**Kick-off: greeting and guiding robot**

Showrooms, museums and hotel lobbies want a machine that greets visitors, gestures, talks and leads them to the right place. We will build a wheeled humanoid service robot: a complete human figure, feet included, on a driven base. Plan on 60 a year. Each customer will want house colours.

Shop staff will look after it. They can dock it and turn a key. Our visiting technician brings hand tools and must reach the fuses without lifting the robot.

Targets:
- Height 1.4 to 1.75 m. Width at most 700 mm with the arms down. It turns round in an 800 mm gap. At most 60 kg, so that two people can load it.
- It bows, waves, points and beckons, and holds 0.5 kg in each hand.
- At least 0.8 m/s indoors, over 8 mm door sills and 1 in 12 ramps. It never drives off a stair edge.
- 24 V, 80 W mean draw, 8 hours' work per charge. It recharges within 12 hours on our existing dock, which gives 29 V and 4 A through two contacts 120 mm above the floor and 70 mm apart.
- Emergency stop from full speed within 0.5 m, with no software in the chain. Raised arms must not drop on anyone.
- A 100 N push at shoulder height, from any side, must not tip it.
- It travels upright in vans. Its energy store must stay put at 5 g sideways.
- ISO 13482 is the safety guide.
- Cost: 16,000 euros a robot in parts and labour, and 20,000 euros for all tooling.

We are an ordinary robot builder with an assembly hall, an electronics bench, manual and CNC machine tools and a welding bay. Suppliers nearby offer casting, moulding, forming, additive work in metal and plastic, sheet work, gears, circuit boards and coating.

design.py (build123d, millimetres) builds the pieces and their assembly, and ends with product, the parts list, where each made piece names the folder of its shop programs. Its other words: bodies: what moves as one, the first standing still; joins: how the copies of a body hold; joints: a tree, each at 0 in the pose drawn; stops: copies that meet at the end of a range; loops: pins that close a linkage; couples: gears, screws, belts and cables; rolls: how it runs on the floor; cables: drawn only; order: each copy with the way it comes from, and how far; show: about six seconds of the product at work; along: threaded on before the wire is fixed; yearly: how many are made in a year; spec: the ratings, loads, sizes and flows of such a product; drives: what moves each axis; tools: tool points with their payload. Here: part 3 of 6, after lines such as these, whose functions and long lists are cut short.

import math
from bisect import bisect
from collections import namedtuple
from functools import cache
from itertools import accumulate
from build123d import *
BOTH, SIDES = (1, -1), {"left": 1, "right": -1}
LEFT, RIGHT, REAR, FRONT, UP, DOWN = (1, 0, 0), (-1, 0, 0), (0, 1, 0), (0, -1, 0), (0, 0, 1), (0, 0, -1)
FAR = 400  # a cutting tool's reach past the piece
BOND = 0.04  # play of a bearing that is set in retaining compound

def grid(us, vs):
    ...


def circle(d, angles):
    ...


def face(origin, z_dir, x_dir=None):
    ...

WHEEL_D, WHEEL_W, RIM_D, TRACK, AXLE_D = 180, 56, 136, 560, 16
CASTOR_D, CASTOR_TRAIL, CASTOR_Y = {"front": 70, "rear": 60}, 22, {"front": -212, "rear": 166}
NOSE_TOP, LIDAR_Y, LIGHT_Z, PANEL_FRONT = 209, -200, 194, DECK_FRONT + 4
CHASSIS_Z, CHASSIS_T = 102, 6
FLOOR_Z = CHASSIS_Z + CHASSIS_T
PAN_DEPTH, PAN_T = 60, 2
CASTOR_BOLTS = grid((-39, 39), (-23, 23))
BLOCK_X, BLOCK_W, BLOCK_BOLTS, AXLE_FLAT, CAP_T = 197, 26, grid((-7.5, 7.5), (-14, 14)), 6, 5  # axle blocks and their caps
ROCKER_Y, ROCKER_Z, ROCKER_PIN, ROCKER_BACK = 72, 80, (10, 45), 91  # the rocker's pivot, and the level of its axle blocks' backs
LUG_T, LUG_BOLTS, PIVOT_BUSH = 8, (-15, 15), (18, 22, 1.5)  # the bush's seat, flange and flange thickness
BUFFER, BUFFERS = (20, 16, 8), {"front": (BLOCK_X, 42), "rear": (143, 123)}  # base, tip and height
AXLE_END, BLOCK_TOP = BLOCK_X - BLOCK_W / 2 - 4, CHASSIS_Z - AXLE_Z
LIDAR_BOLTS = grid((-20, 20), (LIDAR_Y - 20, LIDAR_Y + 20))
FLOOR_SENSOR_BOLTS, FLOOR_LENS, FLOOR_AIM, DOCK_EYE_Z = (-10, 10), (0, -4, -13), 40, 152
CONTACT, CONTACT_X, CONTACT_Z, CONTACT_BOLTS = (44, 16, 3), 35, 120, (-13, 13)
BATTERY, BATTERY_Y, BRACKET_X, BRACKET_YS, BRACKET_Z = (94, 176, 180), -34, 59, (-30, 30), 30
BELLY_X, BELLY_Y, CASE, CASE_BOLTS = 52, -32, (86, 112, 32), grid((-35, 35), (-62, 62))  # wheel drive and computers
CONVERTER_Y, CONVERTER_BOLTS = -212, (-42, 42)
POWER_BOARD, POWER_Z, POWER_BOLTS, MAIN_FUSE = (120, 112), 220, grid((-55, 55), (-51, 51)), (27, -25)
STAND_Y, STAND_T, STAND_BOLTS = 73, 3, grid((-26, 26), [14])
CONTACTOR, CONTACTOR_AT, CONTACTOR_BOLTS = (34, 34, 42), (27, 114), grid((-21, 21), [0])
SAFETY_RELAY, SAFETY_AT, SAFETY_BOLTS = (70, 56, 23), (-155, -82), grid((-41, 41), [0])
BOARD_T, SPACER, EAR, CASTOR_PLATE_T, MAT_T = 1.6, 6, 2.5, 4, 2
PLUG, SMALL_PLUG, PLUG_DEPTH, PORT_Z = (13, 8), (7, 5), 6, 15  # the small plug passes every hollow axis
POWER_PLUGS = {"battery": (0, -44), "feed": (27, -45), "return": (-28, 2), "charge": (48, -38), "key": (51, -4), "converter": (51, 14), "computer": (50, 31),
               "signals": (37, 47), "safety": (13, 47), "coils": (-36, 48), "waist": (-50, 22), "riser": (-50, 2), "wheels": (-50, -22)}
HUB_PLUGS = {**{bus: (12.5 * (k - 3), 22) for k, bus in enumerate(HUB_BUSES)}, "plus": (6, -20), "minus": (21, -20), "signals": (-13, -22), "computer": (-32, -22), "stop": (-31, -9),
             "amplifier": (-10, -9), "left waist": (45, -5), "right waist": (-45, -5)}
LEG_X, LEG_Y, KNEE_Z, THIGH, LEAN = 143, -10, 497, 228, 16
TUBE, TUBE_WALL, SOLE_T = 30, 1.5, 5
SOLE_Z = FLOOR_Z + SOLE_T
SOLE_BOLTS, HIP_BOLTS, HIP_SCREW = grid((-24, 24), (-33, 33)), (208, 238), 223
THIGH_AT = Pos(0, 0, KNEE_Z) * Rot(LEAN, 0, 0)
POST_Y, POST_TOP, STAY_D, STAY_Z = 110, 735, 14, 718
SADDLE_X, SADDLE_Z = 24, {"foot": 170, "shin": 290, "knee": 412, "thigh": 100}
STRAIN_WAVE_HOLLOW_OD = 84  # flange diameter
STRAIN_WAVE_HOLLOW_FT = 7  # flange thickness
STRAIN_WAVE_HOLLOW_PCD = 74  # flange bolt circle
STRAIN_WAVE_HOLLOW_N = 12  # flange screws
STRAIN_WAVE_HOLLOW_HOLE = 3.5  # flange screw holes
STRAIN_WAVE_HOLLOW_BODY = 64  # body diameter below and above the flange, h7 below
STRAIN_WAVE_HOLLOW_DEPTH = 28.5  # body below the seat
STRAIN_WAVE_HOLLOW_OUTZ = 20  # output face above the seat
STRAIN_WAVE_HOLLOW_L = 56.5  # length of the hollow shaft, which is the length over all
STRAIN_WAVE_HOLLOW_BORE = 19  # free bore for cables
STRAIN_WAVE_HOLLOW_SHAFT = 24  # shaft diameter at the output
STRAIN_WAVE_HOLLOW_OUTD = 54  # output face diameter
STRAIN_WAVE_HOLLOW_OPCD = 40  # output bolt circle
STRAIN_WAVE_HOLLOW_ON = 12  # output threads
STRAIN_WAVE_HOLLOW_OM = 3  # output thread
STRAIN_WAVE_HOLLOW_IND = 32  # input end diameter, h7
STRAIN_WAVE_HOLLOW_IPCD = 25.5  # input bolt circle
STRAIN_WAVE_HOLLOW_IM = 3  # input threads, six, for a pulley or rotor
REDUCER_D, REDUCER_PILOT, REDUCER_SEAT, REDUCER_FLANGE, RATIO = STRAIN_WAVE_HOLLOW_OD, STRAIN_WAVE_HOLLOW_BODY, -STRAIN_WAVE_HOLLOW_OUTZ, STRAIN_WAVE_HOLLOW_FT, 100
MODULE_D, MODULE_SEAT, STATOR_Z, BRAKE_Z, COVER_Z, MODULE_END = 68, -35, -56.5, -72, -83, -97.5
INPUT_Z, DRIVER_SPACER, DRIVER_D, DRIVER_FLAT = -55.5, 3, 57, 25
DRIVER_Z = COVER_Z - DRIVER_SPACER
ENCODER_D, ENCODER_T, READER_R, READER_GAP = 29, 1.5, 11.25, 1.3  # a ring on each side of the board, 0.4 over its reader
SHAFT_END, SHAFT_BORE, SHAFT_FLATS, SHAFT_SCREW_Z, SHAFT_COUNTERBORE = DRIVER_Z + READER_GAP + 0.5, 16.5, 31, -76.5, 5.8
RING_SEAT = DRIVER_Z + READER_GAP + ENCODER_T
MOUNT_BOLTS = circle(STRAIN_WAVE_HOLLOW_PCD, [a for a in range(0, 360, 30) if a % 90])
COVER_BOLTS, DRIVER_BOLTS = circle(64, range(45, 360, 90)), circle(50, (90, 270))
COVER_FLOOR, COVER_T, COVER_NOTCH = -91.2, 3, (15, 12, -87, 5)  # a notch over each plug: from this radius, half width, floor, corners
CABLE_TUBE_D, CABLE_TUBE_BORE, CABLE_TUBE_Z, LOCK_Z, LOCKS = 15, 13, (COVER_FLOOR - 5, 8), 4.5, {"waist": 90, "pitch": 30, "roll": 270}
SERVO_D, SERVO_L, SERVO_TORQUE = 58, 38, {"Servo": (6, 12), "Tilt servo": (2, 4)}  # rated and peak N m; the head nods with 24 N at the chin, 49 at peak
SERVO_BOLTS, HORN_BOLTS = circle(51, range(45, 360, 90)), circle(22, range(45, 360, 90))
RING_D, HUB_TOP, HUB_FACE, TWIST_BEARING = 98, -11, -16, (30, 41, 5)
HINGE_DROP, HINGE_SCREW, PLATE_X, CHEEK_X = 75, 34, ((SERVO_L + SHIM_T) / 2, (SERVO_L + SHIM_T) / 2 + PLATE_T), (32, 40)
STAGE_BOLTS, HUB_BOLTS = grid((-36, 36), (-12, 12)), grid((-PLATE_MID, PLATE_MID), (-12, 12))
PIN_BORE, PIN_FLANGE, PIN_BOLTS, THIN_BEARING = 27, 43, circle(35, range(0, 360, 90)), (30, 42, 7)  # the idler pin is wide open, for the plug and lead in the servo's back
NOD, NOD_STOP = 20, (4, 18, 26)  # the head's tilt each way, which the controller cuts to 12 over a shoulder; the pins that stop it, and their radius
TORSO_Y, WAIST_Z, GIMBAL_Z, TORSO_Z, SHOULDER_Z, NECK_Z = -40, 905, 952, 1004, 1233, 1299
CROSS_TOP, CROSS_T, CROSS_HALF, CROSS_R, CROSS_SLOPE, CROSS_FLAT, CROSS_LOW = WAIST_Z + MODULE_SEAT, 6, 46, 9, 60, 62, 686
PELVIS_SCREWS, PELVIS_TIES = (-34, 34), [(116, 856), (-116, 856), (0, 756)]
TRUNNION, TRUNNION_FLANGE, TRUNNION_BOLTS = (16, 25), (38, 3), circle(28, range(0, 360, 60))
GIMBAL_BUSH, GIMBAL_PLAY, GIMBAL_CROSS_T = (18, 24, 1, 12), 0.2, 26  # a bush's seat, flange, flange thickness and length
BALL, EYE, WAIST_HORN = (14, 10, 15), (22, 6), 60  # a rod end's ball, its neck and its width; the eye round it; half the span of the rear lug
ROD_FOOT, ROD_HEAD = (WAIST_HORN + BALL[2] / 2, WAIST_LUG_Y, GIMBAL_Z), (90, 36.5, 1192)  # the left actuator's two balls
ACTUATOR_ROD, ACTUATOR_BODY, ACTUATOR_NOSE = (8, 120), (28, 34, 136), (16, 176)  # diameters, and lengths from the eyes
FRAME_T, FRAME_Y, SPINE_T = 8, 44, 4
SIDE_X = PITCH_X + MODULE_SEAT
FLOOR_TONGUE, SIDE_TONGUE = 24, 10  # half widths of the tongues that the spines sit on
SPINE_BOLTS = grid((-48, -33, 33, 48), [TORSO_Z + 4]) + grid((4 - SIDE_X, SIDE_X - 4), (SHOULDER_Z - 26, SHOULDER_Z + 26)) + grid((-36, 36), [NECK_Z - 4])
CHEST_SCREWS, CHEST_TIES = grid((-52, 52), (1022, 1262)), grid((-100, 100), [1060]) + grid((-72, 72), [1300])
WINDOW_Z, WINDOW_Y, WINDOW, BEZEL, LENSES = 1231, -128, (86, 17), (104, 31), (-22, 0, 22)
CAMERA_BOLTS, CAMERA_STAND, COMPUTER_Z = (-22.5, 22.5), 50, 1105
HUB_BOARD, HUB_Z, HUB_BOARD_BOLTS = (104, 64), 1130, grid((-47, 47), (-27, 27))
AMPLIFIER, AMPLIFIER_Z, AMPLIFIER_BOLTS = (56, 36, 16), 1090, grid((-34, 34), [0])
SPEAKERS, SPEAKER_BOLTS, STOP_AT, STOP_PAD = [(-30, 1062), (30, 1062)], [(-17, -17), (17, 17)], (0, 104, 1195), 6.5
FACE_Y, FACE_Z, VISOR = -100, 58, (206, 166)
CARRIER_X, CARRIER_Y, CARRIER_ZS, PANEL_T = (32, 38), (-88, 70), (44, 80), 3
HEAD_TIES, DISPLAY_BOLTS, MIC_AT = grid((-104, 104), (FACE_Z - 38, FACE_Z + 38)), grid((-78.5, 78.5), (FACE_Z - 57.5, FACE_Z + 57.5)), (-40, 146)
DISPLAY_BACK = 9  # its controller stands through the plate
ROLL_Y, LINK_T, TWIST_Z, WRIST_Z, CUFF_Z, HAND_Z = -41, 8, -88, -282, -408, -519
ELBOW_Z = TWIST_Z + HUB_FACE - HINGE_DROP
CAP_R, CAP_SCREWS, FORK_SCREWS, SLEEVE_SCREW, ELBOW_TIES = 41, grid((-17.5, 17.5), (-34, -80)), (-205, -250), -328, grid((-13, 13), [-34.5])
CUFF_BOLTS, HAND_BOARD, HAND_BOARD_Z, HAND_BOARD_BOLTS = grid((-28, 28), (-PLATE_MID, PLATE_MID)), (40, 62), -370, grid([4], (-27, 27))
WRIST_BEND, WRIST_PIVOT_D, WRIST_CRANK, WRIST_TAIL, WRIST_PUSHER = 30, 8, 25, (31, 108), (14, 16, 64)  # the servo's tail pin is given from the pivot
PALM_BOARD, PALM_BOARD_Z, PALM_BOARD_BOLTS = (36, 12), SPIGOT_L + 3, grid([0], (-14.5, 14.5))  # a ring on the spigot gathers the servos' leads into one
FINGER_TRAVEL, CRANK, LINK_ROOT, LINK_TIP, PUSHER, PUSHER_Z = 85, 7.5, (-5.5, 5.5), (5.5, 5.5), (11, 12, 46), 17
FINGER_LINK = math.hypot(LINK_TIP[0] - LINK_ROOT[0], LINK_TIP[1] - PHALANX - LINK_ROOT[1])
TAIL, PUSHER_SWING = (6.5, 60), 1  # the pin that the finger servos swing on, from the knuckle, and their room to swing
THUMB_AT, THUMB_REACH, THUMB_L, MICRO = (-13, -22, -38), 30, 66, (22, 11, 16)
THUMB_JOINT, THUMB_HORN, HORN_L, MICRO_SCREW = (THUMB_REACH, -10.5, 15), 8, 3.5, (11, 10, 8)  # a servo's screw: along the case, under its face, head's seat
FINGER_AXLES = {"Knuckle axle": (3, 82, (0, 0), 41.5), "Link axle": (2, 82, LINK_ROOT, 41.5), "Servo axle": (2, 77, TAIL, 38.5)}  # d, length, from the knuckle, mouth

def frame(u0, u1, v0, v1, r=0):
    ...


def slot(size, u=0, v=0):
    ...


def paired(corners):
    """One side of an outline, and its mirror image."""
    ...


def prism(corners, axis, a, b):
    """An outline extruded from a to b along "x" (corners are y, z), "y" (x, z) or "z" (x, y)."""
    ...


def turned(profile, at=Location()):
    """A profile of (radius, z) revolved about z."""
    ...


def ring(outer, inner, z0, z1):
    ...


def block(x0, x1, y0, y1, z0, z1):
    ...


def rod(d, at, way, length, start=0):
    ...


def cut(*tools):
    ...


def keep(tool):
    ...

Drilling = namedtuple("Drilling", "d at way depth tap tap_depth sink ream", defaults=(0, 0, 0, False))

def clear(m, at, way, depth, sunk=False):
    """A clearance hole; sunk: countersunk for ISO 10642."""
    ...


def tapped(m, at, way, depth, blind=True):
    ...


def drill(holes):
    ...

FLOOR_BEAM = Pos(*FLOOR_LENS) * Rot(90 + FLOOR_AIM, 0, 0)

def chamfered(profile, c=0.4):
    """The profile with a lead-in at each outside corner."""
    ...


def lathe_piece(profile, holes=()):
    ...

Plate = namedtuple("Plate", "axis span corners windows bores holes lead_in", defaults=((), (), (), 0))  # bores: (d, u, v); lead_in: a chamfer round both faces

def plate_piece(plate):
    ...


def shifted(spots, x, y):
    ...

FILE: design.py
def spine(s, windows, bores, clears, taps):
    y, way, (low, high) = s * (FRAME_Y + SPINE_T), (0, -s, 0), [SHOULDER_Z - k * (SIDE_TONGUE + 0.1) for k in BOTH]
    return Plate("y", tuple(sorted((y, s * FRAME_Y))),
                 paired([(FLOOR_TONGUE + 0.1, TORSO_Z + FRAME_T), (FLOOR_TONGUE + 0.1, TORSO_Z, 1), (58, TORSO_Z, 3), (60, 1160, 30), (SIDE_X + 1, SHOULDER_Z - 34, 4),
                         (SIDE_X + 1, low, 1), (SIDE_X - FRAME_T - 0.1, low), (SIDE_X - FRAME_T - 0.1, high), (SIDE_X + 1, high, 1), (SIDE_X + 1, SHOULDER_Z + 33, 4), (44, NECK_Z, 10)]),
                 [[(k * 62, 1192, 6), (k * 106, 1214, 6), (k * 106, 1252, 6), (k * 62, 1262, 6)] for k in BOTH] + windows, bores,
                 [*[clear(3, (x, y, z), way, SPINE_T) for x, z in SPINE_BOLTS], *[clear(m, (x, y, z), way, SPINE_T) for m, x, z in clears],
                  *[tapped(m, (x, y, z), way, SPINE_T, blind=False) for m, x, z in taps]])


SPEAKER_SCREWS = [(x + u, z + v) for x, z in SPEAKERS for u, v in SPEAKER_BOLTS]
FRONT_SPINE = spine(-1, [frame(-28, 28, 1020, 1205, 10), frame(-36, 36, 1250, 1278, 10)], [(16, 0, WINDOW_Z)], [(3, x, WINDOW_Z) for x in CAMERA_BOLTS],
                    [(4, x, z + COMPUTER_Z) for x, z in CASE_BOLTS] + [(3, x, z + AMPLIFIER_Z) for x, z in AMPLIFIER_BOLTS])
REAR_SPINE = spine(1, [frame(-38, 38, 1168, 1280, 12), frame(-38, 38, 1021, 1036, 7)], [(37, x, z) for x, z in SPEAKERS], [(6, s * ROD_HEAD[0], ROD_HEAD[2]) for s in BOTH],
                   [(3, x, z) for x, z in CHEST_SCREWS + SPEAKER_SCREWS + [(x, z + HUB_Z) for x, z in HUB_BOARD_BOLTS]])


def make_front_spine():
    return plate_piece(FRONT_SPINE)


def make_rear_spine():
    return plate_piece(REAR_SPINE)


# Cheeks are centred on their own thickness, so that one serves on either side
ELBOW_CHEEK = Plate(
    "x", (-4, 4), paired([(18, WRIST_Z - ELBOW_Z), (18, -82, 6), (12, -72, 10), (12, -28, 10), (22, -10, 22), (22, 22, 22)]), bores=[(14, 0, 0)],
    holes=[*[clear(3, (4, y, z), RIGHT, 8) for y, z in HORN_BOLTS + PIN_BOLTS], *[tapped(3, (4, 0, z - ELBOW_Z), RIGHT, 8, blind=False) for z in FORK_SCREWS],
           *[tapped(4, (0, y, WRIST_Z - ELBOW_Z), UP, 13) for _, y in STAGE_BOLTS[:2]]])
NOD_SLOT = paired([(*tuple((Rot(0, 0, -NOD) * Pos(NOD_STOP[0] / 2, NOD_STOP[2] + k, 0)).position)[:2], 1) for k in (-3, 5.5)])  # its ends meet the stop pin
HEAD_CHEEK = Plate(
    "x", (-3, 3), [(0, -31, 28), (CARRIER_Y[1], 36, 4), (CARRIER_Y[1], 88, 4), (MIC_AT[0] + 8, MIC_AT[1]), (MIC_AT[0] - 8, MIC_AT[1]), (CARRIER_Y[0], 92, 4), (CARRIER_Y[0], 34, 4)],
    [[(-38, 16, 8), (-18, 36, 8), (46, 36, 8), (55, 44, 8), (55, 80, 8), (-42, 130, 8), (-73, 88, 8), (-73, 42, 8)], NOD_SLOT], [(14, 0, 0)],
    [*[clear(3, (3, y, z), RIGHT, 6) for y, z in HORN_BOLTS + PIN_BOLTS], tapped(3, (0, *MIC_AT), DOWN, 8),
     *[tapped(3, (0, y, z), way, 8) for y, way in zip(CARRIER_Y, (REAR, FRONT)) for z in CARRIER_ZS]])
PANEL_Y = CARRIER_Y[0] - PANEL_T
DISPLAY_PLATE = Plate(
    "y", (PANEL_Y, CARRIER_Y[0]),
    paired([(56, FACE_Z - 47, 8), (72, FACE_Z - 63, 4), (84, FACE_Z - 63, 5), (84, FACE_Z - 50, 4), (77, FACE_Z - 40, 8), (77, FACE_Z + 40, 8), (84, FACE_Z + 50, 4),
            (84, FACE_Z + 63, 5), (72, FACE_Z + 63, 4), (56, FACE_Z + 47, 8), (12, FACE_Z + 47, 4), (12, FACE_Z + 70, 4)]),
    [frame(-24, 24, FACE_Z - 34, FACE_Z + 34, 8), *[frame(s * 45, s * 67, FACE_Z - 30, FACE_Z + 30, 8) for s in BOTH]], [(8, 0, FACE_Z + 60)],
    [*[clear(3, (x, PANEL_Y, z), REAR, PANEL_T) for x, z in DISPLAY_BOLTS],
     *[clear(3, (s * sum(CARRIER_X) / 2, PANEL_Y, z), REAR, PANEL_T, sunk=True) for s, z in grid(BOTH, CARRIER_ZS)]])
FOREARM_RAIL = Plate(
    "y", PLATE_X, paired([(33, CUFF_Z), (33, CUFF_Z + 14, 3), (13, CUFF_Z + 24, 8), (13, WRIST_Z - 42, 8), (17, WRIST_Z - 32, 5), (17, WRIST_Z + HUB_FACE)]),
    bores=[(7, -x, HAND_BOARD_Z + v) for x, v in HAND_BOARD_BOLTS],  # a key reaches the board's screws in the other rail
    holes=[*[tapped(3, (x, y, WRIST_Z + HUB_FACE), DOWN, 9) for y, x in HUB_BOLTS[2:]], *[tapped(3, (x, y, CUFF_Z), UP, 8) for x, y in CUFF_BOLTS if y > 0],
           *[tapped(3, (x, PLATE_X[1], z), FRONT, 6, blind=False) for x, z in ((0, SLEEVE_SCREW), *[(x, HAND_BOARD_Z + v) for x, v in HAND_BOARD_BOLTS])]])
FINGER_LINK_PLATE = Plate("y", (-0.75, 0.75), slot((4.2, FINGER_LINK + 4.2), 0, -FINGER_LINK / 2), holes=[Drilling(2.1, (0, -0.75, z), REAR, 1.5) for z in (0, -FINGER_LINK)])
CHARGING_CONTACT = Plate("y", (0, CONTACT[2]), frame(-CONTACT[0] / 2, CONTACT[0] / 2, -CONTACT[1] / 2, CONTACT[1] / 2, 3),
                         holes=[clear(3, (x, CONTACT[2], 0), FRONT, CONTACT[2], sunk=True) for x in CONTACT_BOLTS])
BATTERY_MAT = Plate("z", (0, MAT_T), frame(-BATTERY[0] / 2, BATTERY[0] / 2, -BATTERY[1] / 2, BATTERY[1] / 2, 6))
CHEST_WINDOW = Plate("y", (1, 3), slot(WINDOW), bores=[(10, x, 0) for x in LENSES])
TOE_PLATE = Plate("z", (0, 3), paired([(22, -97, 25), (40, -80), (46, -86), (28, -114, 30)]))


def make_elbow_cheek():
    return plate_piece(ELBOW_CHEEK)


def make_head_cheek():
    return plate_piece(HEAD_CHEEK)


def make_display_plate():
    return plate_piece(DISPLAY_PLATE)


def make_forearm_rail():
    return plate_piece(FOREARM_RAIL)


def make_finger_link():
    return plate_piece(FINGER_LINK_PLATE)


def make_charging_contact():
    return plate_piece(CHARGING_CONTACT)


def make_battery_mat():
    return plate_piece(BATTERY_MAT)


def make_chest_window():
    return plate_piece(CHEST_WINDOW)


def make_toe_plate():
    return plate_piece(TOE_PLATE)


# ---------------------------------------------------------------- bent sheet

CROSS_X, CROSS_FOOT = LEG_X - TUBE / 2, (-55, -7)
CROSS_KNEE = CROSS_TOP - (CROSS_X - CROSS_FLAT) * math.tan(math.radians(CROSS_SLOPE))
CROSS_SETBACKS = [(CROSS_R + CROSS_T) * math.tan(math.radians(a / 2)) for a in (CROSS_SLOPE, 90 - CROSS_SLOPE)]
CROSS_RUN = (CROSS_X - CROSS_FLAT) / math.cos(math.radians(CROSS_SLOPE)) - sum(CROSS_SETBACKS)
HIP_BOLT_SPOTS = [tuple((Pos(0, LEG_Y - TORSO_Y, 0) * THIGH_AT * Pos(0, 0, z)).position)[1:] for z in HIP_BOLTS]
CROSSMEMBER_HOLES = [*[tapped(3, (x, y, CROSS_TOP), DOWN, CROSS_T, blind=False) for x, y in MOUNT_BOLTS],
                     *[tapped(3, (x, CROSS_HALF, CROSS_TOP - CROSS_T / 2), FRONT, 7) for x in PELVIS_SCREWS],
                     *[clear(6, (s * CROSS_X, y, z), (-s, 0, 0), CROSS_T) for s in BOTH for y, z in HIP_BOLT_SPOTS]]


def make_crossmember():
    """An arch from thigh to thigh that carries the waist module."""
    big = CROSS_R + CROSS_T
    slope = Pos(CROSS_FLAT, 0, CROSS_TOP) * Rot(0, CROSS_SLOPE, 0) * Pos(CROSS_SETBACKS[0], 0, 0)
    inner = [CROSS_T * b / big for b in CROSS_SETBACKS]
    with BuildPart() as p:
        add(prism([(0, CROSS_TOP), (CROSS_FLAT, CROSS_TOP, big), (CROSS_X, CROSS_KNEE, big), (CROSS_X, CROSS_LOW), (CROSS_X - CROSS_T, CROSS_LOW),
                   (CROSS_X - CROSS_T, CROSS_KNEE - inner[1], CROSS_R), (CROSS_FLAT - inner[0], CROSS_TOP - CROSS_T, CROSS_R), (0, CROSS_TOP - CROSS_T)], "y", -80, 80))
        keep(slope * prism([(-FAR, -CROSS_HALF), (0, -CROSS_HALF), (CROSS_RUN, CROSS_FOOT[0]), (FAR, CROSS_FOOT[0]), (FAR, CROSS_FOOT[1]), (CROSS_RUN, CROSS_FOOT[1]),
                            (0, CROSS_HALF), (-FAR, CROSS_HALF)], "z", -FAR, FAR))
        mirror(about=Plane.YZ)
        cut(rod(MODULE_D + 0.3, (0, 0, CROSS_TOP), DOWN, CROSS_T))
        drill(CROSSMEMBER_HOLES)
    return p.part


BRACKET_T, BRACKET_R, BRACKET_FOOT, BRACKET_HIGH, BRACKET_HALF = 2.5, 3, 21, 40, 40
BATTERY_BRACKET_HOLES = [*[clear(4, (BRACKET_X - BATTERY[0] / 2, y, 0), UP, BRACKET_T) for y in BRACKET_YS], *[clear(4, (0, y, BRACKET_Z), LEFT, BRACKET_T) for y in BRACKET_YS]]


def make_battery_bracket():
    with BuildPart() as p:
        add(prism([(0, 0, BRACKET_R + BRACKET_T), (BRACKET_FOOT, 0), (BRACKET_FOOT, BRACKET_T), (BRACKET_T, BRACKET_T, BRACKET_R), (BRACKET_T, BRACKET_HIGH), (0, BRACKET_HIGH)],
                  "y", -BRACKET_HALF, BRACKET_HALF))
        drill(BATTERY_BRACKET_HOLES)
    return p.part


STAND_R, STAND_FOOT, STAND_HALF, STAND_MIDDLE = 4, 22, 36, POWER_Z - FLOOR_Z
STAND_SIDE = [(STAND_HALF, 44, 6), (61, 55, 3), (61, STAND_MIDDLE + 57, 4)]  # half widths and heights of the upright
STAND_WINDOWS = [frame(-44, 44, STAND_MIDDLE - 36, STAND_MIDDLE + 42, 10), frame(-11, 11, 20, 40, 5)]
BOARD_STAND_HOLES = [*[clear(4, (x, y, 0), UP, STAND_T) for x, y in STAND_BOLTS], *[tapped(3, (x, 0, STAND_MIDDLE + z), REAR, STAND_T, blind=False) for x, z in POWER_BOLTS]]


def make_board_stand():
    with BuildPart() as p:
        add(prism([(0, 0, STAND_R + STAND_T), (STAND_FOOT, 0), (STAND_FOOT, STAND_T), (STAND_T, STAND_T, STAND_R), (STAND_T, FAR), (0, FAR)], "x", -FAR, FAR))
        keep(prism(paired([(STAND_HALF, -1), *STAND_SIDE]), "y", -1, FAR))
        cut(*[prism(window, "y", -1, STAND_T + 1) for window in STAND_WINDOWS])
        drill(BOARD_STAND_HOLES)
    return p.part


# ---------------------------------------------------------------- sawn tube and bar

TUBE_R, THIGH_TUBE_L, TUBE_SPACER_D, AXLE_LEAD_IN = 3, 250, 10, 0.3
STAY_Y = ((TUBE / 2 - (STAY_Z - KNEE_Z) * math.sin(math.radians(LEAN))) / math.cos(math.radians(LEAN)), POST_Y - TUBE / 2)
THIGH_TUBE_HOLES = [*[Drilling(TUBE_SPACER_D + 0.1, (TUBE / 2, 0, z), RIGHT, TUBE) for z in HIP_BOLTS], Drilling(2.3, (0, -TUBE / 2, HIP_SCREW), REAR, 3),
                    Drilling(2.3, (0, TUBE / 2, SADDLE_Z["thigh"]), FRONT, 3)]
SHIN_TUBE_HOLES = [Drilling(2.3, (0, TUBE / 2, SADDLE_Z[shell]), FRONT, 3) for shell in ("foot", "shin", "knee")]
POST_TUBE_HOLES = [Drilling(TUBE_SPACER_D + 0.1, (0, POST_Y + TUBE / 2, STAY_Z), FRONT, TUBE)]
HIP_STAY_HOLES = [tapped(6, (0, STAY_Y[1], STAY_Z), FRONT, 12)]


def square_tube(z0, z1, y=0):
    a, b = TUBE / 2, TUBE / 2 - TUBE_WALL
    return prism(frame(-a, a, y - a, y + a, TUBE_R), "z", z0, z1) - prism(frame(-b, b, y - b, y + b, TUBE_R - TUBE_WALL), "z", z0, z1)


def make_shin_tube():
    with BuildPart() as p:
        add(square_tube(SOLE_Z, KNEE_Z + TUBE))
        split(bisect_by=Plane(Pos(0, 0, KNEE_Z) * Rot(LEAN / 2, 0, 0)), keep=Keep.BOTTOM)
        drill(SHIN_TUBE_HOLES)
    return p.part


def make_thigh_tube():
    with BuildPart() as p:
        add(square_tube(-TUBE, THIGH_TUBE_L))
        split(bisect_by=Plane(Rot(-LEAN / 2, 0, 0)), keep=Keep.TOP)
        drill(THIGH_TUBE_HOLES)
    return p.part


def make_post_tube():
    with BuildPart() as p:
        add(square_tube(SOLE_Z, POST_TOP, POST_Y))
        drill(POST_TUBE_HOLES)
    return p.part


def make_hip_stay():
    with BuildPart() as p:
        add(rod(STAY_D, (0, 0, STAY_Z), REAR, STAY_Y[1], STAY_Y[0] - STAY_D))
        cut(THIGH_AT * block(-TUBE, TUBE, -TUBE, TUBE / 2, 0, FAR))
        drill(HIP_STAY_HOLES)
    return p.part


def finger_axle(name):
    d, length = FINGER_AXLES[name][:2]
    with BuildPart() as p:
        Cylinder(d / 2, length, align=(Align.CENTER, Align.CENTER, Align.MIN))
        chamfer(p.edges().filter_by(GeomType.CIRCLE), AXLE_LEAD_IN)
    return p.part


def make_knuckle_axle():
    return finger_axle("Knuckle axle")


def make_link_axle():
    return finger_axle("Link axle")


def make_servo_axle():
    return finger_axle("Servo axle")


def make_cable_tube():
    with BuildPart() as p:
        add(ring(CABLE_TUBE_D - BOND, CABLE_TUBE_BORE, *CABLE_TUBE_Z))
    return p.part


# ---------------------------------------------------------------- circuit boards, bare

def board_plate(size, bolts, wide_holes=()):
    """wide_holes: (d, x, y) under screw terminals, and for pegs."""
    return Plate("z", (0, BOARD_T), frame(-size[0] / 2, size[0] / 2, -size[1] / 2, size[1] / 2), bores=[(3.2, x, y) for x, y in bolts],
                 holes=[Drilling(d, (x, y, 0), UP, BOARD_T) for d, x, y in wide_holes])


DRIVER_R = DRIVER_D / 2
DRIVER_CHORD, DRIVER_CORNER = math.sqrt(DRIVER_R ** 2 - DRIVER_FLAT ** 2), DRIVER_R * math.tan(math.asin(DRIVER_FLAT / DRIVER_R) / 2)
JOINT_DRIVER_PLATE = Plate(  # the motor's lead and its plug come round the flat
    "z", (0, BOARD_T), [(-DRIVER_FLAT, -DRIVER_CHORD), *frame(-DRIVER_CORNER, DRIVER_R, -DRIVER_R, DRIVER_R, DRIVER_R), (-DRIVER_FLAT, DRIVER_CHORD)],
    bores=[(CABLE_TUBE_D + 1, 0, 0), *[(2.2, x, y) for x, y in DRIVER_BOLTS]])
POWER_BOARD_PLATE = board_plate(POWER_BOARD, POWER_BOLTS, [(4.3, *POWER_PLUGS["feed"]), (5.3, *POWER_PLUGS["return"]), (2.4, *MAIN_FUSE),
                                                           *[(3, *at) for at in shifted(grid((-6.2, 6.2), [-3.3]), *POWER_PLUGS["wheels"])]])
HUB_BOARD_PLATE = board_plate(HUB_BOARD, HUB_BOARD_BOLTS, [(3.2, *HUB_PLUGS["plus"]), (4.3, *HUB_PLUGS["minus"])])
HAND_BOARD_PLATE = board_plate(HAND_BOARD, HAND_BOARD_BOLTS)
PALM_BOARD_PLATE = Plate("z", (0, BOARD_T), slot(PALM_BOARD[:1] * 2), bores=[(PALM_BOARD[1], 0, 0), *[(2.4, x, y) for x, y in PALM_BOARD_BOLTS]])


def make_joint_driver():
    return plate_piece(JOINT_DRIVER_PLATE)


def make_power_board():
    return plate_piece(POWER_BOARD_PLATE)


def make_hub_board():
    return plate_piece(HUB_BOARD_PLATE)


def make_hand_board():
    return plate_piece(HAND_BOARD_PLATE)


def make_palm_board():
    return plate_piece(PALM_BOARD_PLATE)


# ---------------------------------------------------------------- bought units, by their outsides

def threads(m, spots, way, depth):
    return [tapped(m, at, way, depth, blind=False) for at in spots]


def level(spots, z):
    return [(x, y, z) for x, y in spots]


def upright(spots, y):
    return [(x, y, z) for x, z in spots]


def port(at, way):
    return face(at, way, REAR if way[0] else LEFT)


def socket(where, size=PLUG, depth=PLUG_DEPTH):
    """The keyed pocket that a plug goes into."""
    w, h = size[0] / 2, size[1] / 2
    return where * prism([(-w, -h), (w, -h), (w, h - 1), (w - 1, h), (1 - w, h), (-w, h - 1)], "z", -depth, 3)


def plug(size):
    with BuildPart() as p:
        add(socket(Location(), size))
        cut(prism(slot((size[0] - 2, size[1] - 1.4)), "z", 1 - PLUG_DEPTH, 3))
    return p.part


def make_plug():
    return plug(PLUG)


def make_small_plug():
    return plug(SMALL_PLUG)


def make_bus_plug():
    return plug(SMALL_PLUG)


SERVO_PORTS, SERVO_BACK_PORT = [port((SERVO_D / 2, y, 22), LEFT) for y in (-4.5, 4.5)], port((0, 10, SERVO_L - 8), UP)
BATTERY_PORT, CONVERTER_PORT, DISPLAY_PORT = port((0, BATTERY[1] / 2, 28), REAR), port((-24, 26, 10), REAR), port((0, PANEL_Y + DISPLAY_BACK, FACE_Z), REAR)
CONTACTOR_PORT, CONTACTOR_STUDS = port((0, -10, CONTACTOR[2]), UP), grid((-8, 8), [7])
SAFETY_PORTS = [port((20, s * SAFETY_RELAY[1] / 2, PORT_Z), (0, s, 0)) for s in BOTH]
CASE_PORTS = [port((x, s * CASE[1] / 2, PORT_Z), (0, s, 0)) for x, s in grid((-20, 0, 20), BOTH)]
LINK_PORT, COMPUTER_PORTS = CASE_PORTS[1], [CASE_PORTS[0], *CASE_PORTS[2:]]  # the link between the computers has the small plug
ACTUATOR_PORT = port((0, -ACTUATOR_BODY[0] / 2, -60), FRONT)
AMPLIFIER_PORTS = [*[port((x, y, AMPLIFIER[2]), UP) for x, y in ((20, 9), (20, -9), (-20, -9))], port((-14, -AMPLIFIER[1] / 2, 9), FRONT)]  # supply, two speakers, USB


UNIT_THREADS = {
    "Reducer output": threads(3, level(circle(STRAIN_WAVE_HOLLOW_OPCD, range(0, 360, 30)), -REDUCER_SEAT), DOWN, 4.5),
    "Reducer input": threads(3, level(circle(STRAIN_WAVE_HOLLOW_IPCD, range(0, 360, 60)), INPUT_Z - REDUCER_SEAT), UP, 4.5),
    "Brake body": threads(2, level(DRIVER_BOLTS, COVER_Z), UP, 5),
    "Thumb servo case": [h for s in BOTH for h in threads(2, [(MICRO_SCREW[0], s * MICRO[1] / 2, -MICRO_SCREW[1])], (0, -s, 0), 4.5)],
    **{f"{servo} case": threads(3, level(SERVO_BOLTS, 0), UP, 7) + threads(3, level(SERVO_BOLTS, SERVO_L), DOWN, 7) for servo in SERVO_TORQUE},
    **{f"{servo} output": threads(3, level(HORN_BOLTS, 0), UP, 7) for servo in SERVO_TORQUE},
    "Thumb servo horn": threads(3, [(0, 0, HORN_L)], DOWN, 7),
    "Battery": [h for s in BOTH for h in threads(4, [(s * BATTERY[0] / 2, y, BRACKET_Z - MAT_T) for y in BRACKET_YS], (-s, 0, 0), 7)],
    "Lidar": threads(3, [(x, y - LIDAR_Y, 0) for x, y in LIDAR_BOLTS], UP, 7),
    "Depth camera": threads(3, [(x, 0, 0) for x in CAMERA_BOLTS], FRONT, 8),
    "Display": threads(3, upright(DISPLAY_BOLTS, PANEL_Y), FRONT, 5.8),
}


def make_strain_wave_hollow_housing():
    up = (Align.CENTER, Align.CENTER, Align.MIN)
    with BuildPart() as case:
        with Locations((0, 0, -STRAIN_WAVE_HOLLOW_DEPTH)):
            Cylinder(STRAIN_WAVE_HOLLOW_BODY / 2, STRAIN_WAVE_HOLLOW_DEPTH + STRAIN_WAVE_HOLLOW_OUTZ - 1, align=up)
        chamfer(case.edges().filter_by(GeomType.CIRCLE), 0.8)
        Cylinder(STRAIN_WAVE_HOLLOW_OD / 2, STRAIN_WAVE_HOLLOW_FT, align=up)
        with Locations((0, 0, STRAIN_WAVE_HOLLOW_FT)):
            with PolarLocations(STRAIN_WAVE_HOLLOW_PCD / 2, STRAIN_WAVE_HOLLOW_N):
                Hole(STRAIN_WAVE_HOLLOW_HOLE / 2, STRAIN_WAVE_HOLLOW_FT)
        with BuildSketch(Plane.XY.offset(0.2 * STRAIN_WAVE_HOLLOW_DEPTH - STRAIN_WAVE_HOLLOW_DEPTH)):  # joint of the input cover
            Circle(STRAIN_WAVE_HOLLOW_BODY / 2 + 1)
            Circle(STRAIN_WAVE_HOLLOW_BODY / 2 - 0.4, mode=Mode.SUBTRACT)
        extrude(amount=0.5, mode=Mode.SUBTRACT)
        with Locations((0, 0, -STRAIN_WAVE_HOLLOW_DEPTH)):
            with PolarLocations(0.43 * STRAIN_WAVE_HOLLOW_BODY, 6, start_angle=30):  # sunk screws of the cover
                Cylinder(0.035 * STRAIN_WAVE_HOLLOW_BODY, 4, mode=Mode.SUBTRACT)
        with Locations((0, 0, 2)):  # the output turns in here, on its rollers
            Cylinder(STRAIN_WAVE_HOLLOW_OUTD / 2 + 0.45, STRAIN_WAVE_HOLLOW_OUTZ, align=up, mode=Mode.SUBTRACT)
        Hole(STRAIN_WAVE_HOLLOW_SHAFT / 2 + 0.45)
    return case.part


def make_strain_wave_hollow_output():
    with BuildPart() as disc:
        with Locations((0, 0, 2.3)):
            Cylinder(STRAIN_WAVE_HOLLOW_OUTD / 2, STRAIN_WAVE_HOLLOW_OUTZ - 2.3, align=(Align.CENTER, Align.CENTER, Align.MIN))
        chamfer(disc.edges().filter_by(GeomType.CIRCLE), 0.5)
        with Locations((0, 0, STRAIN_WAVE_HOLLOW_OUTZ)):
            with PolarLocations(STRAIN_WAVE_HOLLOW_OPCD / 2, STRAIN_WAVE_HOLLOW_ON):
                Hole(STRAIN_WAVE_HOLLOW_OM / 2, 1.5 * STRAIN_WAVE_HOLLOW_OM)
            Cylinder(STRAIN_WAVE_HOLLOW_SHAFT / 2 + 2.5, 2, mode=Mode.SUBTRACT)  # seat of the shaft's seal
        Hole(STRAIN_WAVE_HOLLOW_SHAFT / 2 + 0.45)
    return disc.part


def make_strain_wave_hollow_input_shaft():
    low, up = STRAIN_WAVE_HOLLOW_OUTZ + 1 - STRAIN_WAVE_HOLLOW_L, (Align.CENTER, Align.CENTER, Align.MIN)
    with BuildPart() as shaft:
        with Locations((0, 0, low)):
            Cylinder(STRAIN_WAVE_HOLLOW_SHAFT / 2, STRAIN_WAVE_HOLLOW_L, align=up)
            Cylinder(STRAIN_WAVE_HOLLOW_IND / 2, -STRAIN_WAVE_HOLLOW_DEPTH - 0.4 - low, align=up)
        with Locations((0, 0, low)):
            with PolarLocations(STRAIN_WAVE_HOLLOW_IPCD / 2, 6):
                Cylinder(STRAIN_WAVE_HOLLOW_IM / 2, 9, mode=Mode.SUBTRACT)
        Hole(STRAIN_WAVE_HOLLOW_BORE / 2)
        chamfer(shaft.faces().sort_by(Axis.Z)[-1].edges(), 0.5)
    return shaft.part


def make_motor_stator():
    with BuildPart() as p:
        add([ring(60, 43, STATOR_Z - 10, STATOR_Z), turned(chamfered(frame(22, 28.2, STATOR_Z - 14.5, STATOR_Z + 4.5), 1.5))])
    return p.part


def make_motor_rotor():
    with BuildPart() as p:
        add(ring(41.8, 33, STATOR_Z - 10, STATOR_Z))
    return p.part


def make_brake_body():
    """A spigot on each face centres it in the housing, and the cover on it."""
    with BuildPart() as p:
        add([ring(MODULE_D - 0.2, 42, COVER_Z, BRAKE_Z), turned(chamfered(frame(28.7, 30, BRAKE_Z - 1, BRAKE_Z + 2), 0.3)), turned(chamfered(frame(28, 29.47, COVER_Z - 1.5, COVER_Z + 1), 0.3))])
        cut(ring(51, 30, BRAKE_Z - 3.6, BRAKE_Z - 1.9), block(-40, -25.8, -2, 2, COVER_Z - 2, BRAKE_Z + 2), *[rod(2.2, at, UP, 11) for at in level(COVER_BOLTS, COVER_Z)])
        drill(UNIT_THREADS["Brake body"])
    return p.part


def make_brake_disc():
    with BuildPart() as p:
        add([rod(39, (0, 0, BRAKE_Z), DOWN, 9, 0.5), rod(50, (0, 0, BRAKE_Z), DOWN, 3.5, 2)])
        cut(rod(33.04, (0, 0, BRAKE_Z), DOWN, 10) & block(-20, 20, -SHAFT_FLATS / 2 - 0.03, SHAFT_FLATS / 2 + 0.03, COVER_Z, BRAKE_Z))
    return p.part


def make_rotor_encoder_ring():
    with BuildPart() as p:
        add(ring(ENCODER_D, SHAFT_BORE, RING_SEAT - ENCODER_T, RING_SEAT))
    return p.part


def make_output_encoder_ring():
    """Its hub stands on the inner ring of the tube's bearing."""
    bore, top = (CABLE_TUBE_D + BOND) / 2, DRIVER_Z - BOARD_T - READER_GAP
    return lathe_piece([(bore, top), (ENCODER_D / 2, top), (ENCODER_D / 2, top - ENCODER_T), (8.9, top - ENCODER_T), (8.9, COVER_FLOOR), (bore, COVER_FLOOR)])

def bearing_ring(bore, outside, width, which):
    """The shields go with the outer ring."""
    inner, rim = bore + 0.32 * (outside - bore), outside - 0.32 * (outside - bore)
    with BuildPart() as p:
        if which == "inner":
            add(turned(chamfered(frame(bore / 2, inner / 2, 0, width), 0.3)))
        else:
            add([turned(chamfered(frame(rim / 2, outside / 2, 0, width), 0.3)), ring(rim + 1, inner + 0.1, 0.3, width - 0.3)])
    return p.part


def make_tube_bearing_inner():
    return bearing_ring(15, 24, 5, "inner")


def make_tube_bearing_outer():
    return bearing_ring(15, 24, 5, "outer")


def make_thin_bearing_inner():
    return bearing_ring(*THIN_BEARING, "inner")


def make_thin_bearing_outer():
    return bearing_ring(*THIN_BEARING, "outer")


def make_twist_bearing_inner():
    return bearing_ring(*TWIST_BEARING, "inner")


def make_twist_bearing_outer():
    return bearing_ring(*TWIST_BEARING, "outer")


def make_servo_case():
    with BuildPart() as p:
        add(turned(chamfered([(18.5, 0), (SERVO_D / 2, 0), (SERVO_D / 2, SERVO_L), (18.5, SERVO_L), (18.5, SERVO_L - 8), (6.05, SERVO_L - 8), (6.05, 9.1), (17.05, 9.1),
                              (17.05, 1), (18.5, 1)], 0.3)))
        cut(*[socket(at, SMALL_PLUG) for at in (*SERVO_PORTS, SERVO_BACK_PORT)])
        drill(UNIT_THREADS["Servo case"])
    return p.part


def make_servo_output():
    return lathe_piece([(8, 0), (17, 0), (17, 9), (6, 9), (6, SERVO_L - 8), (5, SERVO_L - 8), (5, 2), (8, 2)], UNIT_THREADS["Servo output"])


def make_tilt_servo_case():
    return make_servo_case()


def make_tilt_servo_output():
    return make_servo_output()


def make_finger_servo_case():
    with BuildPart() as p:
        add(prism(frame(-PUSHER[0] / 2, PUSHER[0] / 2, -PUSHER[1] / 2, PUSHER[1] / 2, 1.5), "z", 0, PUSHER[2]))
        cut(rod(4.1, (0, 0, 0), UP, 27), rod(2.1, (0, 0, TAIL[1] - PUSHER_Z), REAR, 7, -7))
    return p.part


def make_finger_servo_rod():
    with BuildPart() as p:
        add(rod(4, (0, 0, 0), UP, 37.4, -2.3))
        cut(rod(2.1, (0, 0, 0), REAR, 3, -3))
    return p.part


def make_wrist_servo_case():
    """It hangs from its tail pin."""
    w, l, h = WRIST_PUSHER[0] / 2, WRIST_PUSHER[1] / 2, WRIST_PUSHER[2]
    with BuildPart() as p:
        add(prism(frame(-w, w, -l, l, 2), "z", 5 - h, 5))
        cut(rod(6.1, (0, 0, 5 - h), UP, 46), rod(3.1, (0, 0, 0), REAR, l, -l))
    return p.part


def make_wrist_servo_rod():
    with BuildPart() as p:
        add(rod(6, (0, 0, 0), UP, 78, -4))
        cut(rod(3.1, (0, 0, 0), REAR, 4, -4))
    return p.part


def make_thumb_servo_case():
    with BuildPart() as p:
        add(prism(frame(-5.5, MICRO[0] - 5.5, -MICRO[1] / 2, MICRO[1] / 2, 1.5), "z", -MICRO[2], 0))
        cut(rod(5.1, (0, 0, 0), DOWN, 8.1))
        drill(UNIT_THREADS["Thumb servo case"])
    return p.part


def make_thumb_servo_horn():
    a = THUMB_HORN / 2
    with BuildPart() as p:
        add([rod(5, (0, 0, 0), UP, 1, -8), prism(frame(-a, a, -a, a, 0.5), "z", 0.5, HORN_L)])
        drill(UNIT_THREADS["Thumb servo horn"])
    return p.part


def rod_end(way):
    """An eye round a ball at the origin."""
    return rod(EYE[0], (0, 0, 0), way, EYE[1] / 2, -EYE[1] / 2) - face((0, 0, 0), way) * Solid.make_sphere(BALL[0] / 2 + 0.03)


def make_waist_actuator_case():
    """It hangs from its upper ball."""
    (d, top, low), (nose, end), bore = ACTUATOR_BODY, ACTUATOR_NOSE, ACTUATOR_ROD[0] / 2 + 0.05
    with BuildPart() as p:
        add(turned([(0, -9.5), (3.5, -9.5), (5.5, -14), (5.5, -top), (d / 2, -top, 2), (d / 2, -low, 2), (nose / 2, -low), (nose / 2, -end, 1), (bore, -end), (bore, -100), (0, -100)],
                   Rot(0, 0, 90)))
        add(rod_end(REAR))
        cut(socket(ACTUATOR_PORT, SMALL_PLUG))
    return p.part


def make_waist_actuator_rod():
    d, length = ACTUATOR_ROD
    with BuildPart() as p:
        add(turned([(0, 9.5), (3.5, 9.5), (5.5, 14), (5.5, 28), (d / 2, 29), (d / 2, length), (0, length)]))
        add(rod_end(LEFT))
    return p.part


def make_waist_actuator_ball():
    d, neck, width = BALL
    with BuildPart() as p:
        Sphere(d / 2)
        Cylinder(neck / 2, width)
        Hole(3.05)
    return p.part


def make_hub_motor_stator():
    """z runs outward along the axle, whose flat looks toward +x and ends at a collar."""
    inner, middle = AXLE_END - TRACK / 2, BLOCK_X - TRACK / 2
    with BuildPart() as p:
        add([rod(AXLE_D, (0, 0, 0), UP, 23, inner), rod(116, (0, 0, 0), UP, 16, -16)])
        cut(block(AXLE_FLAT, AXLE_D, -AXLE_D, AXLE_D, middle - BLOCK_W / 2 - 0.2, middle + BLOCK_W / 2 + 0.2), rod(8, (0, 0, inner), UP, 10))
    return p.part


def make_hub_motor_rotor():
    r = RIM_D / 2
    with BuildPart() as p:
        add(turned([(0, 32), (44, 32), (47, 34), (53, 34, 3), (58, 25), (r, 25), (r, -25), (AXLE_D / 2 + 0.05, -25), (AXLE_D / 2 + 0.05, -16.2), (59, -16.2), (59, 16.2),
                    (AXLE_D / 2 + 0.05, 16.2), (AXLE_D / 2 + 0.05, 24), (0, 24)]))
    return p.part


def make_tyre():
    r, w = WHEEL_D / 2, WHEEL_W / 2
    zig, zag = [prism([(-10, -s * w), (-7, -s * w), (7, s * 16), (4, s * 16)], "x", r - 2.5, r + 1) for s in BOTH]
    with BuildPart() as p:
        add(turned([(RIM_D / 2, 3 - w), (r - 16, -w, 10), (r, -w, 13), (r, w, 13), (r - 16, w, 10), (RIM_D / 2, w - 3)]))
        cut(*[Rot(0, 0, a) * zig for a in range(6, 360, 18)])
        cut(*[Rot(0, 0, a) * zag for a in range(15, 360, 18)])
    return p.part


def castor_plate(top, d):
    with BuildPart() as p:
        add([prism(frame(-46, 46, -30, 30, 6), "z", top - CASTOR_PLATE_T, top), rod(40, (0, 0, top), DOWN, 11), rod(12, (0, 0, d + 3), UP, top - d - 3)])
        drill([clear(6, at, DOWN, CASTOR_PLATE_T) for at in level(CASTOR_BOLTS, top)])
    return p.part


def castor_fork(plate_top, d):
    top, r = plate_top - 11.1, d / 2
    hub = (0, -CASTOR_TRAIL, r)
    with BuildPart() as p:
        add([rod(42, (0, 0, top), DOWN, top - d - 1.5), prism([(-20, top - 5), (-r - 15, r + 15, 20), (-30, 10, 16), (18, r + 15, 20), (18, top - 5)], "x", -5, 5),
             rod(8, hub, LEFT, 27, -27), *[rod(15, hub, (s, 0, 0), 27, 24.1) for s in BOTH]])
        cut(rod(12.1, (0, 0, top), DOWN, top - d - 2.9))
    return p.part


def castor_wheel(d):
    r = d / 2
    with BuildPart() as p:
        add(turned([(4.05, 5.2), (r - 1.5, 5.2), (r, 6.7), (r, 27, 7), (r - 11, 27), (r - 14, 24), (4.05, 24)]))
    return p.part


def make_castor_plate():
    return castor_plate(CHASSIS_Z, CASTOR_D["front"])


def make_castor_fork():
    return castor_fork(CHASSIS_Z, CASTOR_D["front"])


def make_castor_wheel():
    return castor_wheel(CASTOR_D["front"])


def make_rear_castor_plate():
    return castor_plate(ROCKER_Z, CASTOR_D["rear"])


def make_rear_castor_fork():
    return castor_fork(ROCKER_Z, CASTOR_D["rear"])


def make_rear_castor_wheel():
    return castor_wheel(CASTOR_D["rear"])


def make_rocker_buffer():
    base, tip, high = BUFFER
    return lathe_piece([(0, CHASSIS_T), (2.5, CHASSIS_T), (2.5, 0), (base / 2, 0), (base / 2, -2), (tip / 2, -high), (0, -high)])


def make_battery():
    with BuildPart() as p:
        add(prism(frame(-BATTERY[0] / 2, BATTERY[0] / 2, -BATTERY[1] / 2, BATTERY[1] / 2, 6), "z", 0, BATTERY[2]))
        cut(socket(BATTERY_PORT))
        drill(UNIT_THREADS["Battery"])
    return p.part


def finned_case(sockets):
    w, l, h = CASE[0] / 2, CASE[1] / 2, CASE[2]
    with BuildPart() as p:
        add([prism(frame(-w, w, -l, l, 4), "z", 0, h), prism(frame(-w, w, -l - 12, l + 12, 4), "z", 0, EAR)])
        cut(*[block(x - 2, x + 2, -l, l, h - 4, h) for x in range(-32, 33, 8)], *sockets)
        drill([clear(4, at, UP, EAR) for at in level(CASE_BOLTS, 0)])
    return p.part


def make_wheel_drive():
    return finned_case([*map(socket, CASE_PORTS)])


def make_computer():
    return finned_case([*map(socket, COMPUTER_PORTS), socket(LINK_PORT, SMALL_PLUG)])


def make_converter():
    with BuildPart() as p:
        add([prism(frame(-35, 35, -26, 26, 3), "z", 0, 28), prism(frame(-48, 48, -10, 10, 4), "z", 0, EAR)])
        cut(*[block(x - 2, x + 2, -26, 26, 24, 28) for x in range(-24, 25, 8)], socket(CONVERTER_PORT))
        drill([clear(4, (x, 0, 0), UP, EAR) for x in CONVERTER_BOLTS])
    return p.part


def make_contactor():
    w, l, h = CONTACTOR[0] / 2, CONTACTOR[1] / 2, CONTACTOR[2]
    with BuildPart() as p:
        add([prism(frame(-w, w, -l, l, 5), "z", 0, h), prism(frame(-w - 8.5, w + 8.5, -7, 7, 3), "z", 0, EAR)])
        add([rod(d, at, UP, high) for at in level(CONTACTOR_STUDS, h) for d, high in ((10, 4), (5, 10))])
        cut(socket(CONTACTOR_PORT))
        drill([clear(3, at, UP, EAR) for at in level(CONTACTOR_BOLTS, 0)])
    return p.part


def make_safety_relay():
    w, l, h = SAFETY_RELAY[0] / 2, SAFETY_RELAY[1] / 2, SAFETY_RELAY[2]
    with BuildPart() as p:
        add([prism(frame(-w, w, -l, l, 2), "z", 0, h), prism(frame(-w - 12, w + 12, -10, 10, 4), "z", 0, EAR)])
        cut(*map(socket, SAFETY_PORTS))
        drill([clear(4, at, UP, EAR) for at in level(SAFETY_BOLTS, 0)])
    return p.part


def make_floor_sensor():
    """It hangs under the chassis and looks down toward -y, under the deck's edge."""
    with BuildPart() as p:
        add(prism(frame(-14, 14, -6, 6, 2), "z", -12, 0))
        add(block(-6, 6, -6, 6, -16, -12))
        cut(FLOOR_BEAM * block(-6, 6, -8, 8, 0, 8), FLOOR_BEAM * rod(5, (0, 0, 0), DOWN, 1))
        drill([clear(3, (x, 0, 0), DOWN, 12) for x in FLOOR_SENSOR_BOLTS])
    return p.part


def make_dock_receiver():
    return lathe_piece([(0, -12), (5, -12), (5, 0), (6.5, 0), (6, 1.5), (0, 1.5)])


def make_lidar():
    return lathe_piece([(0, 0), (35, 0), (35, 18, 2), (31, 19), (31, 32), (36, 33), (36, 41, 3), (0, 41)], UNIT_THREADS["Lidar"])


def make_sonar():
    with BuildPart() as p:
        add(turned([(0, -16), (8, -16), (8, 0), (10, 0), (9.5, 1.5), (6.5, 1.5), (6.5, 0.7), (0, 0.7)]))
    return p.part


def make_status_light():
    with BuildPart() as p:
        add(prism(frame(-13, 13, -5, 5, 2), "y", -0.5, 6))
    return p.part


def make_key_switch():
    with BuildPart() as p:
        add([rod(16, (0, 0, 0), DOWN, 14), rod(20, (0, 0, 0), UP, 3), prism(paired([(3, 2), (3, 8), (10, 12, 3), (10, 26, 6)]), "x", -1.2, 1.2)])
    return p.part


def nut(across, bore, high, over_insert=0):
    with BuildPart() as p:
        with BuildSketch():
            RegularPolygon(across / 2, 6, major_radius=False)
            Circle(bore / 2, mode=Mode.SUBTRACT)
        extrude(amount=high)
        if over_insert:
            add(turned([(bore / 2, high), (0.47 * across, high), (0.47 * across, over_insert - 0.07 * across), (0.4 * across, over_insert), (bore / 2, over_insert)]))
    return p.part


def make_key_switch_nut():
    return nut(19, 16, 3)


def make_stop_button():
    with BuildPart() as p:
        add(turned([(0, -34), (10, -34), (10, -16), (11, -16), (11, 0), (14.5, 0), (14.5, 8), (8, 8), (8, 13), (15, 13), (15, 22, 5), (0, 23)]))
        add(block(10, 12.6, -1.5, 1.5, -4, 0))
    return p.part


def make_stop_button_nut():
    return nut(27, 22, 5)


def make_depth_camera():
    with BuildPart() as p:
        add(prism(slot((90, 25)), "y", -25, 0))
        cut(*[rod(9, (x, -25, 0), REAR, 1) for x in LENSES], socket(port((0, 0, 0), REAR), (10, 5), 4))
        drill(UNIT_THREADS["Depth camera"])
    return p.part


def make_display():
    with BuildPart() as p:
        add(prism(frame(-82.5, 82.5, FACE_Z - 50, FACE_Z + 50, 2), "y", PANEL_Y - 6.6, PANEL_Y))
        add([prism(frame(s * 74.5, s * 82.5, FACE_Z - 62, FACE_Z + 62, 2), "y", PANEL_Y - 6.6, PANEL_Y) for s in BOTH])  # ears, outside the glass
        add(prism(frame(-22, 22, FACE_Z - 32, FACE_Z + 32, 8), "y", PANEL_Y, PANEL_Y + DISPLAY_BACK))
        cut(socket(DISPLAY_PORT, SMALL_PLUG))
        drill(UNIT_THREADS["Display"])
    return p.part


def make_face_camera():
    with BuildPart() as p:
        add([block(-10, 10, -3, 0, -8, 8), rod(8, (0, 0, 0), FRONT, 6.6)])
    return p.part


def make_microphone_array():
    with BuildPart() as p:
        add([rod(80, (0, 0, 0), UP, 2), *[rod(6, at, UP, 6) for at in level(circle(50, range(45, 360, 90)), 0)]])
        drill([clear(3, (s * sum(CARRIER_X) / 2, 0, 0), UP, 2) for s in BOTH])
    return p.part


def make_amplifier():
    w, l, h = AMPLIFIER[0] / 2, AMPLIFIER[1] / 2, AMPLIFIER[2]
    with BuildPart() as p:
        add([prism(frame(-w, w, -l, l, 3), "z", 0, h), prism(frame(-w - 11, w + 11, -7, 7, 3), "z", 0, EAR)])
        cut(*[socket(at, SMALL_PLUG) for at in AMPLIFIER_PORTS])
        drill([clear(3, at, UP, EAR) for at in level(AMPLIFIER_BOLTS, 0)])
    return p.part


def make_speaker():
    with BuildPart() as p:
        add([prism(frame(-21, 21, -21, 21, 4), "z", 0, 2), turned([(0, -16), (11, -16), (11, -8), (18, -2), (18, 0), (0, 0)])])
        cut(turned([(0, -2), (5, -4), (17, 2), (0, 2)]))
        drill([clear(3, at, UP, 2) for at in level(grid((-17, 17), (-17, 17)), 0)])
    return p.part


def spacer(length, d=6, bore=3.2):
    with BuildPart() as p:
        add(ring(d, bore, 0, length))
    return p.part


def make_driver_spacer():
    return spacer(DRIVER_SPACER, 4, 2.2)


def make_tube_spacer():
    """Welded through both walls and dressed flush, it keeps a bolt from crushing a square tube."""
    return spacer(TUBE, TUBE_SPACER_D, 6.4)


def make_wrist_sleeve():
    return spacer(10, WRIST_PIVOT_D, 4.3)


def flanged_bush(shaft, outside, flange, thick, length):
    bore, r = shaft / 2 + 0.02, outside / 2
    return lathe_piece([(bore, thick), (flange / 2, thick), (flange / 2, 0), (r, 0), (r, thick + 0.6 - length), (r - 0.4, thick - length), (bore, thick - length)])


def make_pivot_bush():
    seat_d, flange, thick = PIVOT_BUSH
    return flanged_bush(ROCKER_PIN[0], seat_d + 0.2, flange, thick, thick + LUG_T)


def make_gimbal_bush():
    return flanged_bush(TRUNNION[0], GIMBAL_BUSH[0] + 0.04, *GIMBAL_BUSH[1:])


def make_insert():
    return lathe_piece(frame(1.5, 2, -4, 0))


def make_board_spacer():
    return spacer(SPACER)


def make_camera_spacer():
    return spacer(CAMERA_STAND)


def make_pan_standoff():
    with BuildPart() as p:
        with BuildSketch():
            RegularPolygon(4, 6, major_radius=False)
        extrude(amount=-PAN_DEPTH)
        add(rod(4, (0, 0, 0), UP, 6))
        cut(rod(4, (0, 0, -PAN_DEPTH), UP, 10))
    return p.part


def make_grommet():
    return lathe_piece(chamfered([(8, -2), (12, -2), (12, 0), (10, 0), (10, 11), (8, 11)], 0.6))


def liner(d, length):
    r, squeeze = d / 2, 0.12
    return lathe_piece([(r - 0.5, 0.4), (r - 0.1, 0.8), (r + 0.8, 0.8), (r + 0.8, 0), (r + squeeze, 0), (r + squeeze, -length), (r - 0.5, -length)])


def make_hub_grommet():
    return liner(10, 12)


def make_tube_grommet():
    return liner(CABLE_TUBE_BORE, 8)


def make_elbow_grommet():
    return liner(14, 9)


def make_post_plug():
    a, b = TUBE / 2, TUBE / 2 - TUBE_WALL
    with BuildPart() as p:
        add([prism(frame(-a, a, -a, a, TUBE_R), "z", 0, 4), prism(frame(-b, b, -b, b, TUBE_R), "z", -11, 0)])
    return p.part


def make_nut_m3():
    return nut(5.5, 3, 2.4)


def make_nut_m4():
    return nut(7, 4, 3.2)


def make_nut_m6():
    return nut(10, 6, 5.2, 7)


def make_nut_m8():
    return nut(13, 8, 6.8, 9.2)


def make_screw(standard, d, length):
    """The origin is under the head; the top face of a countersunk or set screw."""
    r, key = d / 2, {2: 1.5, 3: 2.5, 4: 3, 5: 4, 6: 5, 8: 6}.get(d, 2)
    head = {2: 1.9, 3: 2.75, 4: 3.5, 5: 4.25, 6: 5, 8: 6.5}.get(d, 0.95 * d)
    tip = [(0, -length), (0.1 * d, -length), (r, 0.8 * d - length)] if standard == "TAPPING" else [(0, -length), (0.8 * r, -length), (r, 0.1 * d - length)]
    top = {"ISO4762": [(r, 0), (head, 0), (head, 0.9 * d), (head - 0.1 * d, d), (0, d)], "ISO10642": [(r, -0.62 * d), (1.12 * d, 0), (0, 0)], "ISO4026": [(r, 0), (0, 0)],
           "ISO7380": [(r, 0), (0.95 * d, 0), (0.95 * d, 0.1 * d), (0.45 * d, 0.55 * d), (0, 0.55 * d)],
           "TAPPING": [(r, 0), (head, 0), (head, 0.48 * d), (0.62 * d, 0.83 * d), (0, 0.83 * d)]}[standard]
    with BuildPart() as p:
        add(turned(tip + top))
        with BuildSketch(Plane.XY.offset(top[-1][1])):
            RegularPolygon((key if standard == "ISO4762" else 0.55 * d) / 2, 6, major_radius=False)
        extrude(amount=-0.4 * d, mode=Mode.SUBTRACT)
    return p.part


def make_pin(d, length):
    with BuildPart() as p:
        Cylinder(d / 2, length, align=(Align.CENTER, Align.CENTER, Align.MIN))
        chamfer(p.edges().filter_by(GeomType.CIRCLE), 0.1 * d)
    return p.part


# ---------------------------------------------------------------- where each copy goes, in the order of assembly

PLACES, FASTENERS, BODIES = {}, {}, {"base": []}
JOINS, JOINTS, STOPS, LOOPS, COUPLES, DRIVES, TOOLS, GROUPS = [], [], [], [], [], [], [], []
HERE = Location()


def point(at, p=(0, 0, 0)):
    return list((at * Pos(*p)).position)


def heading(at, way):
    return list(((at * Pos(*way)).position - at.position).normalized())
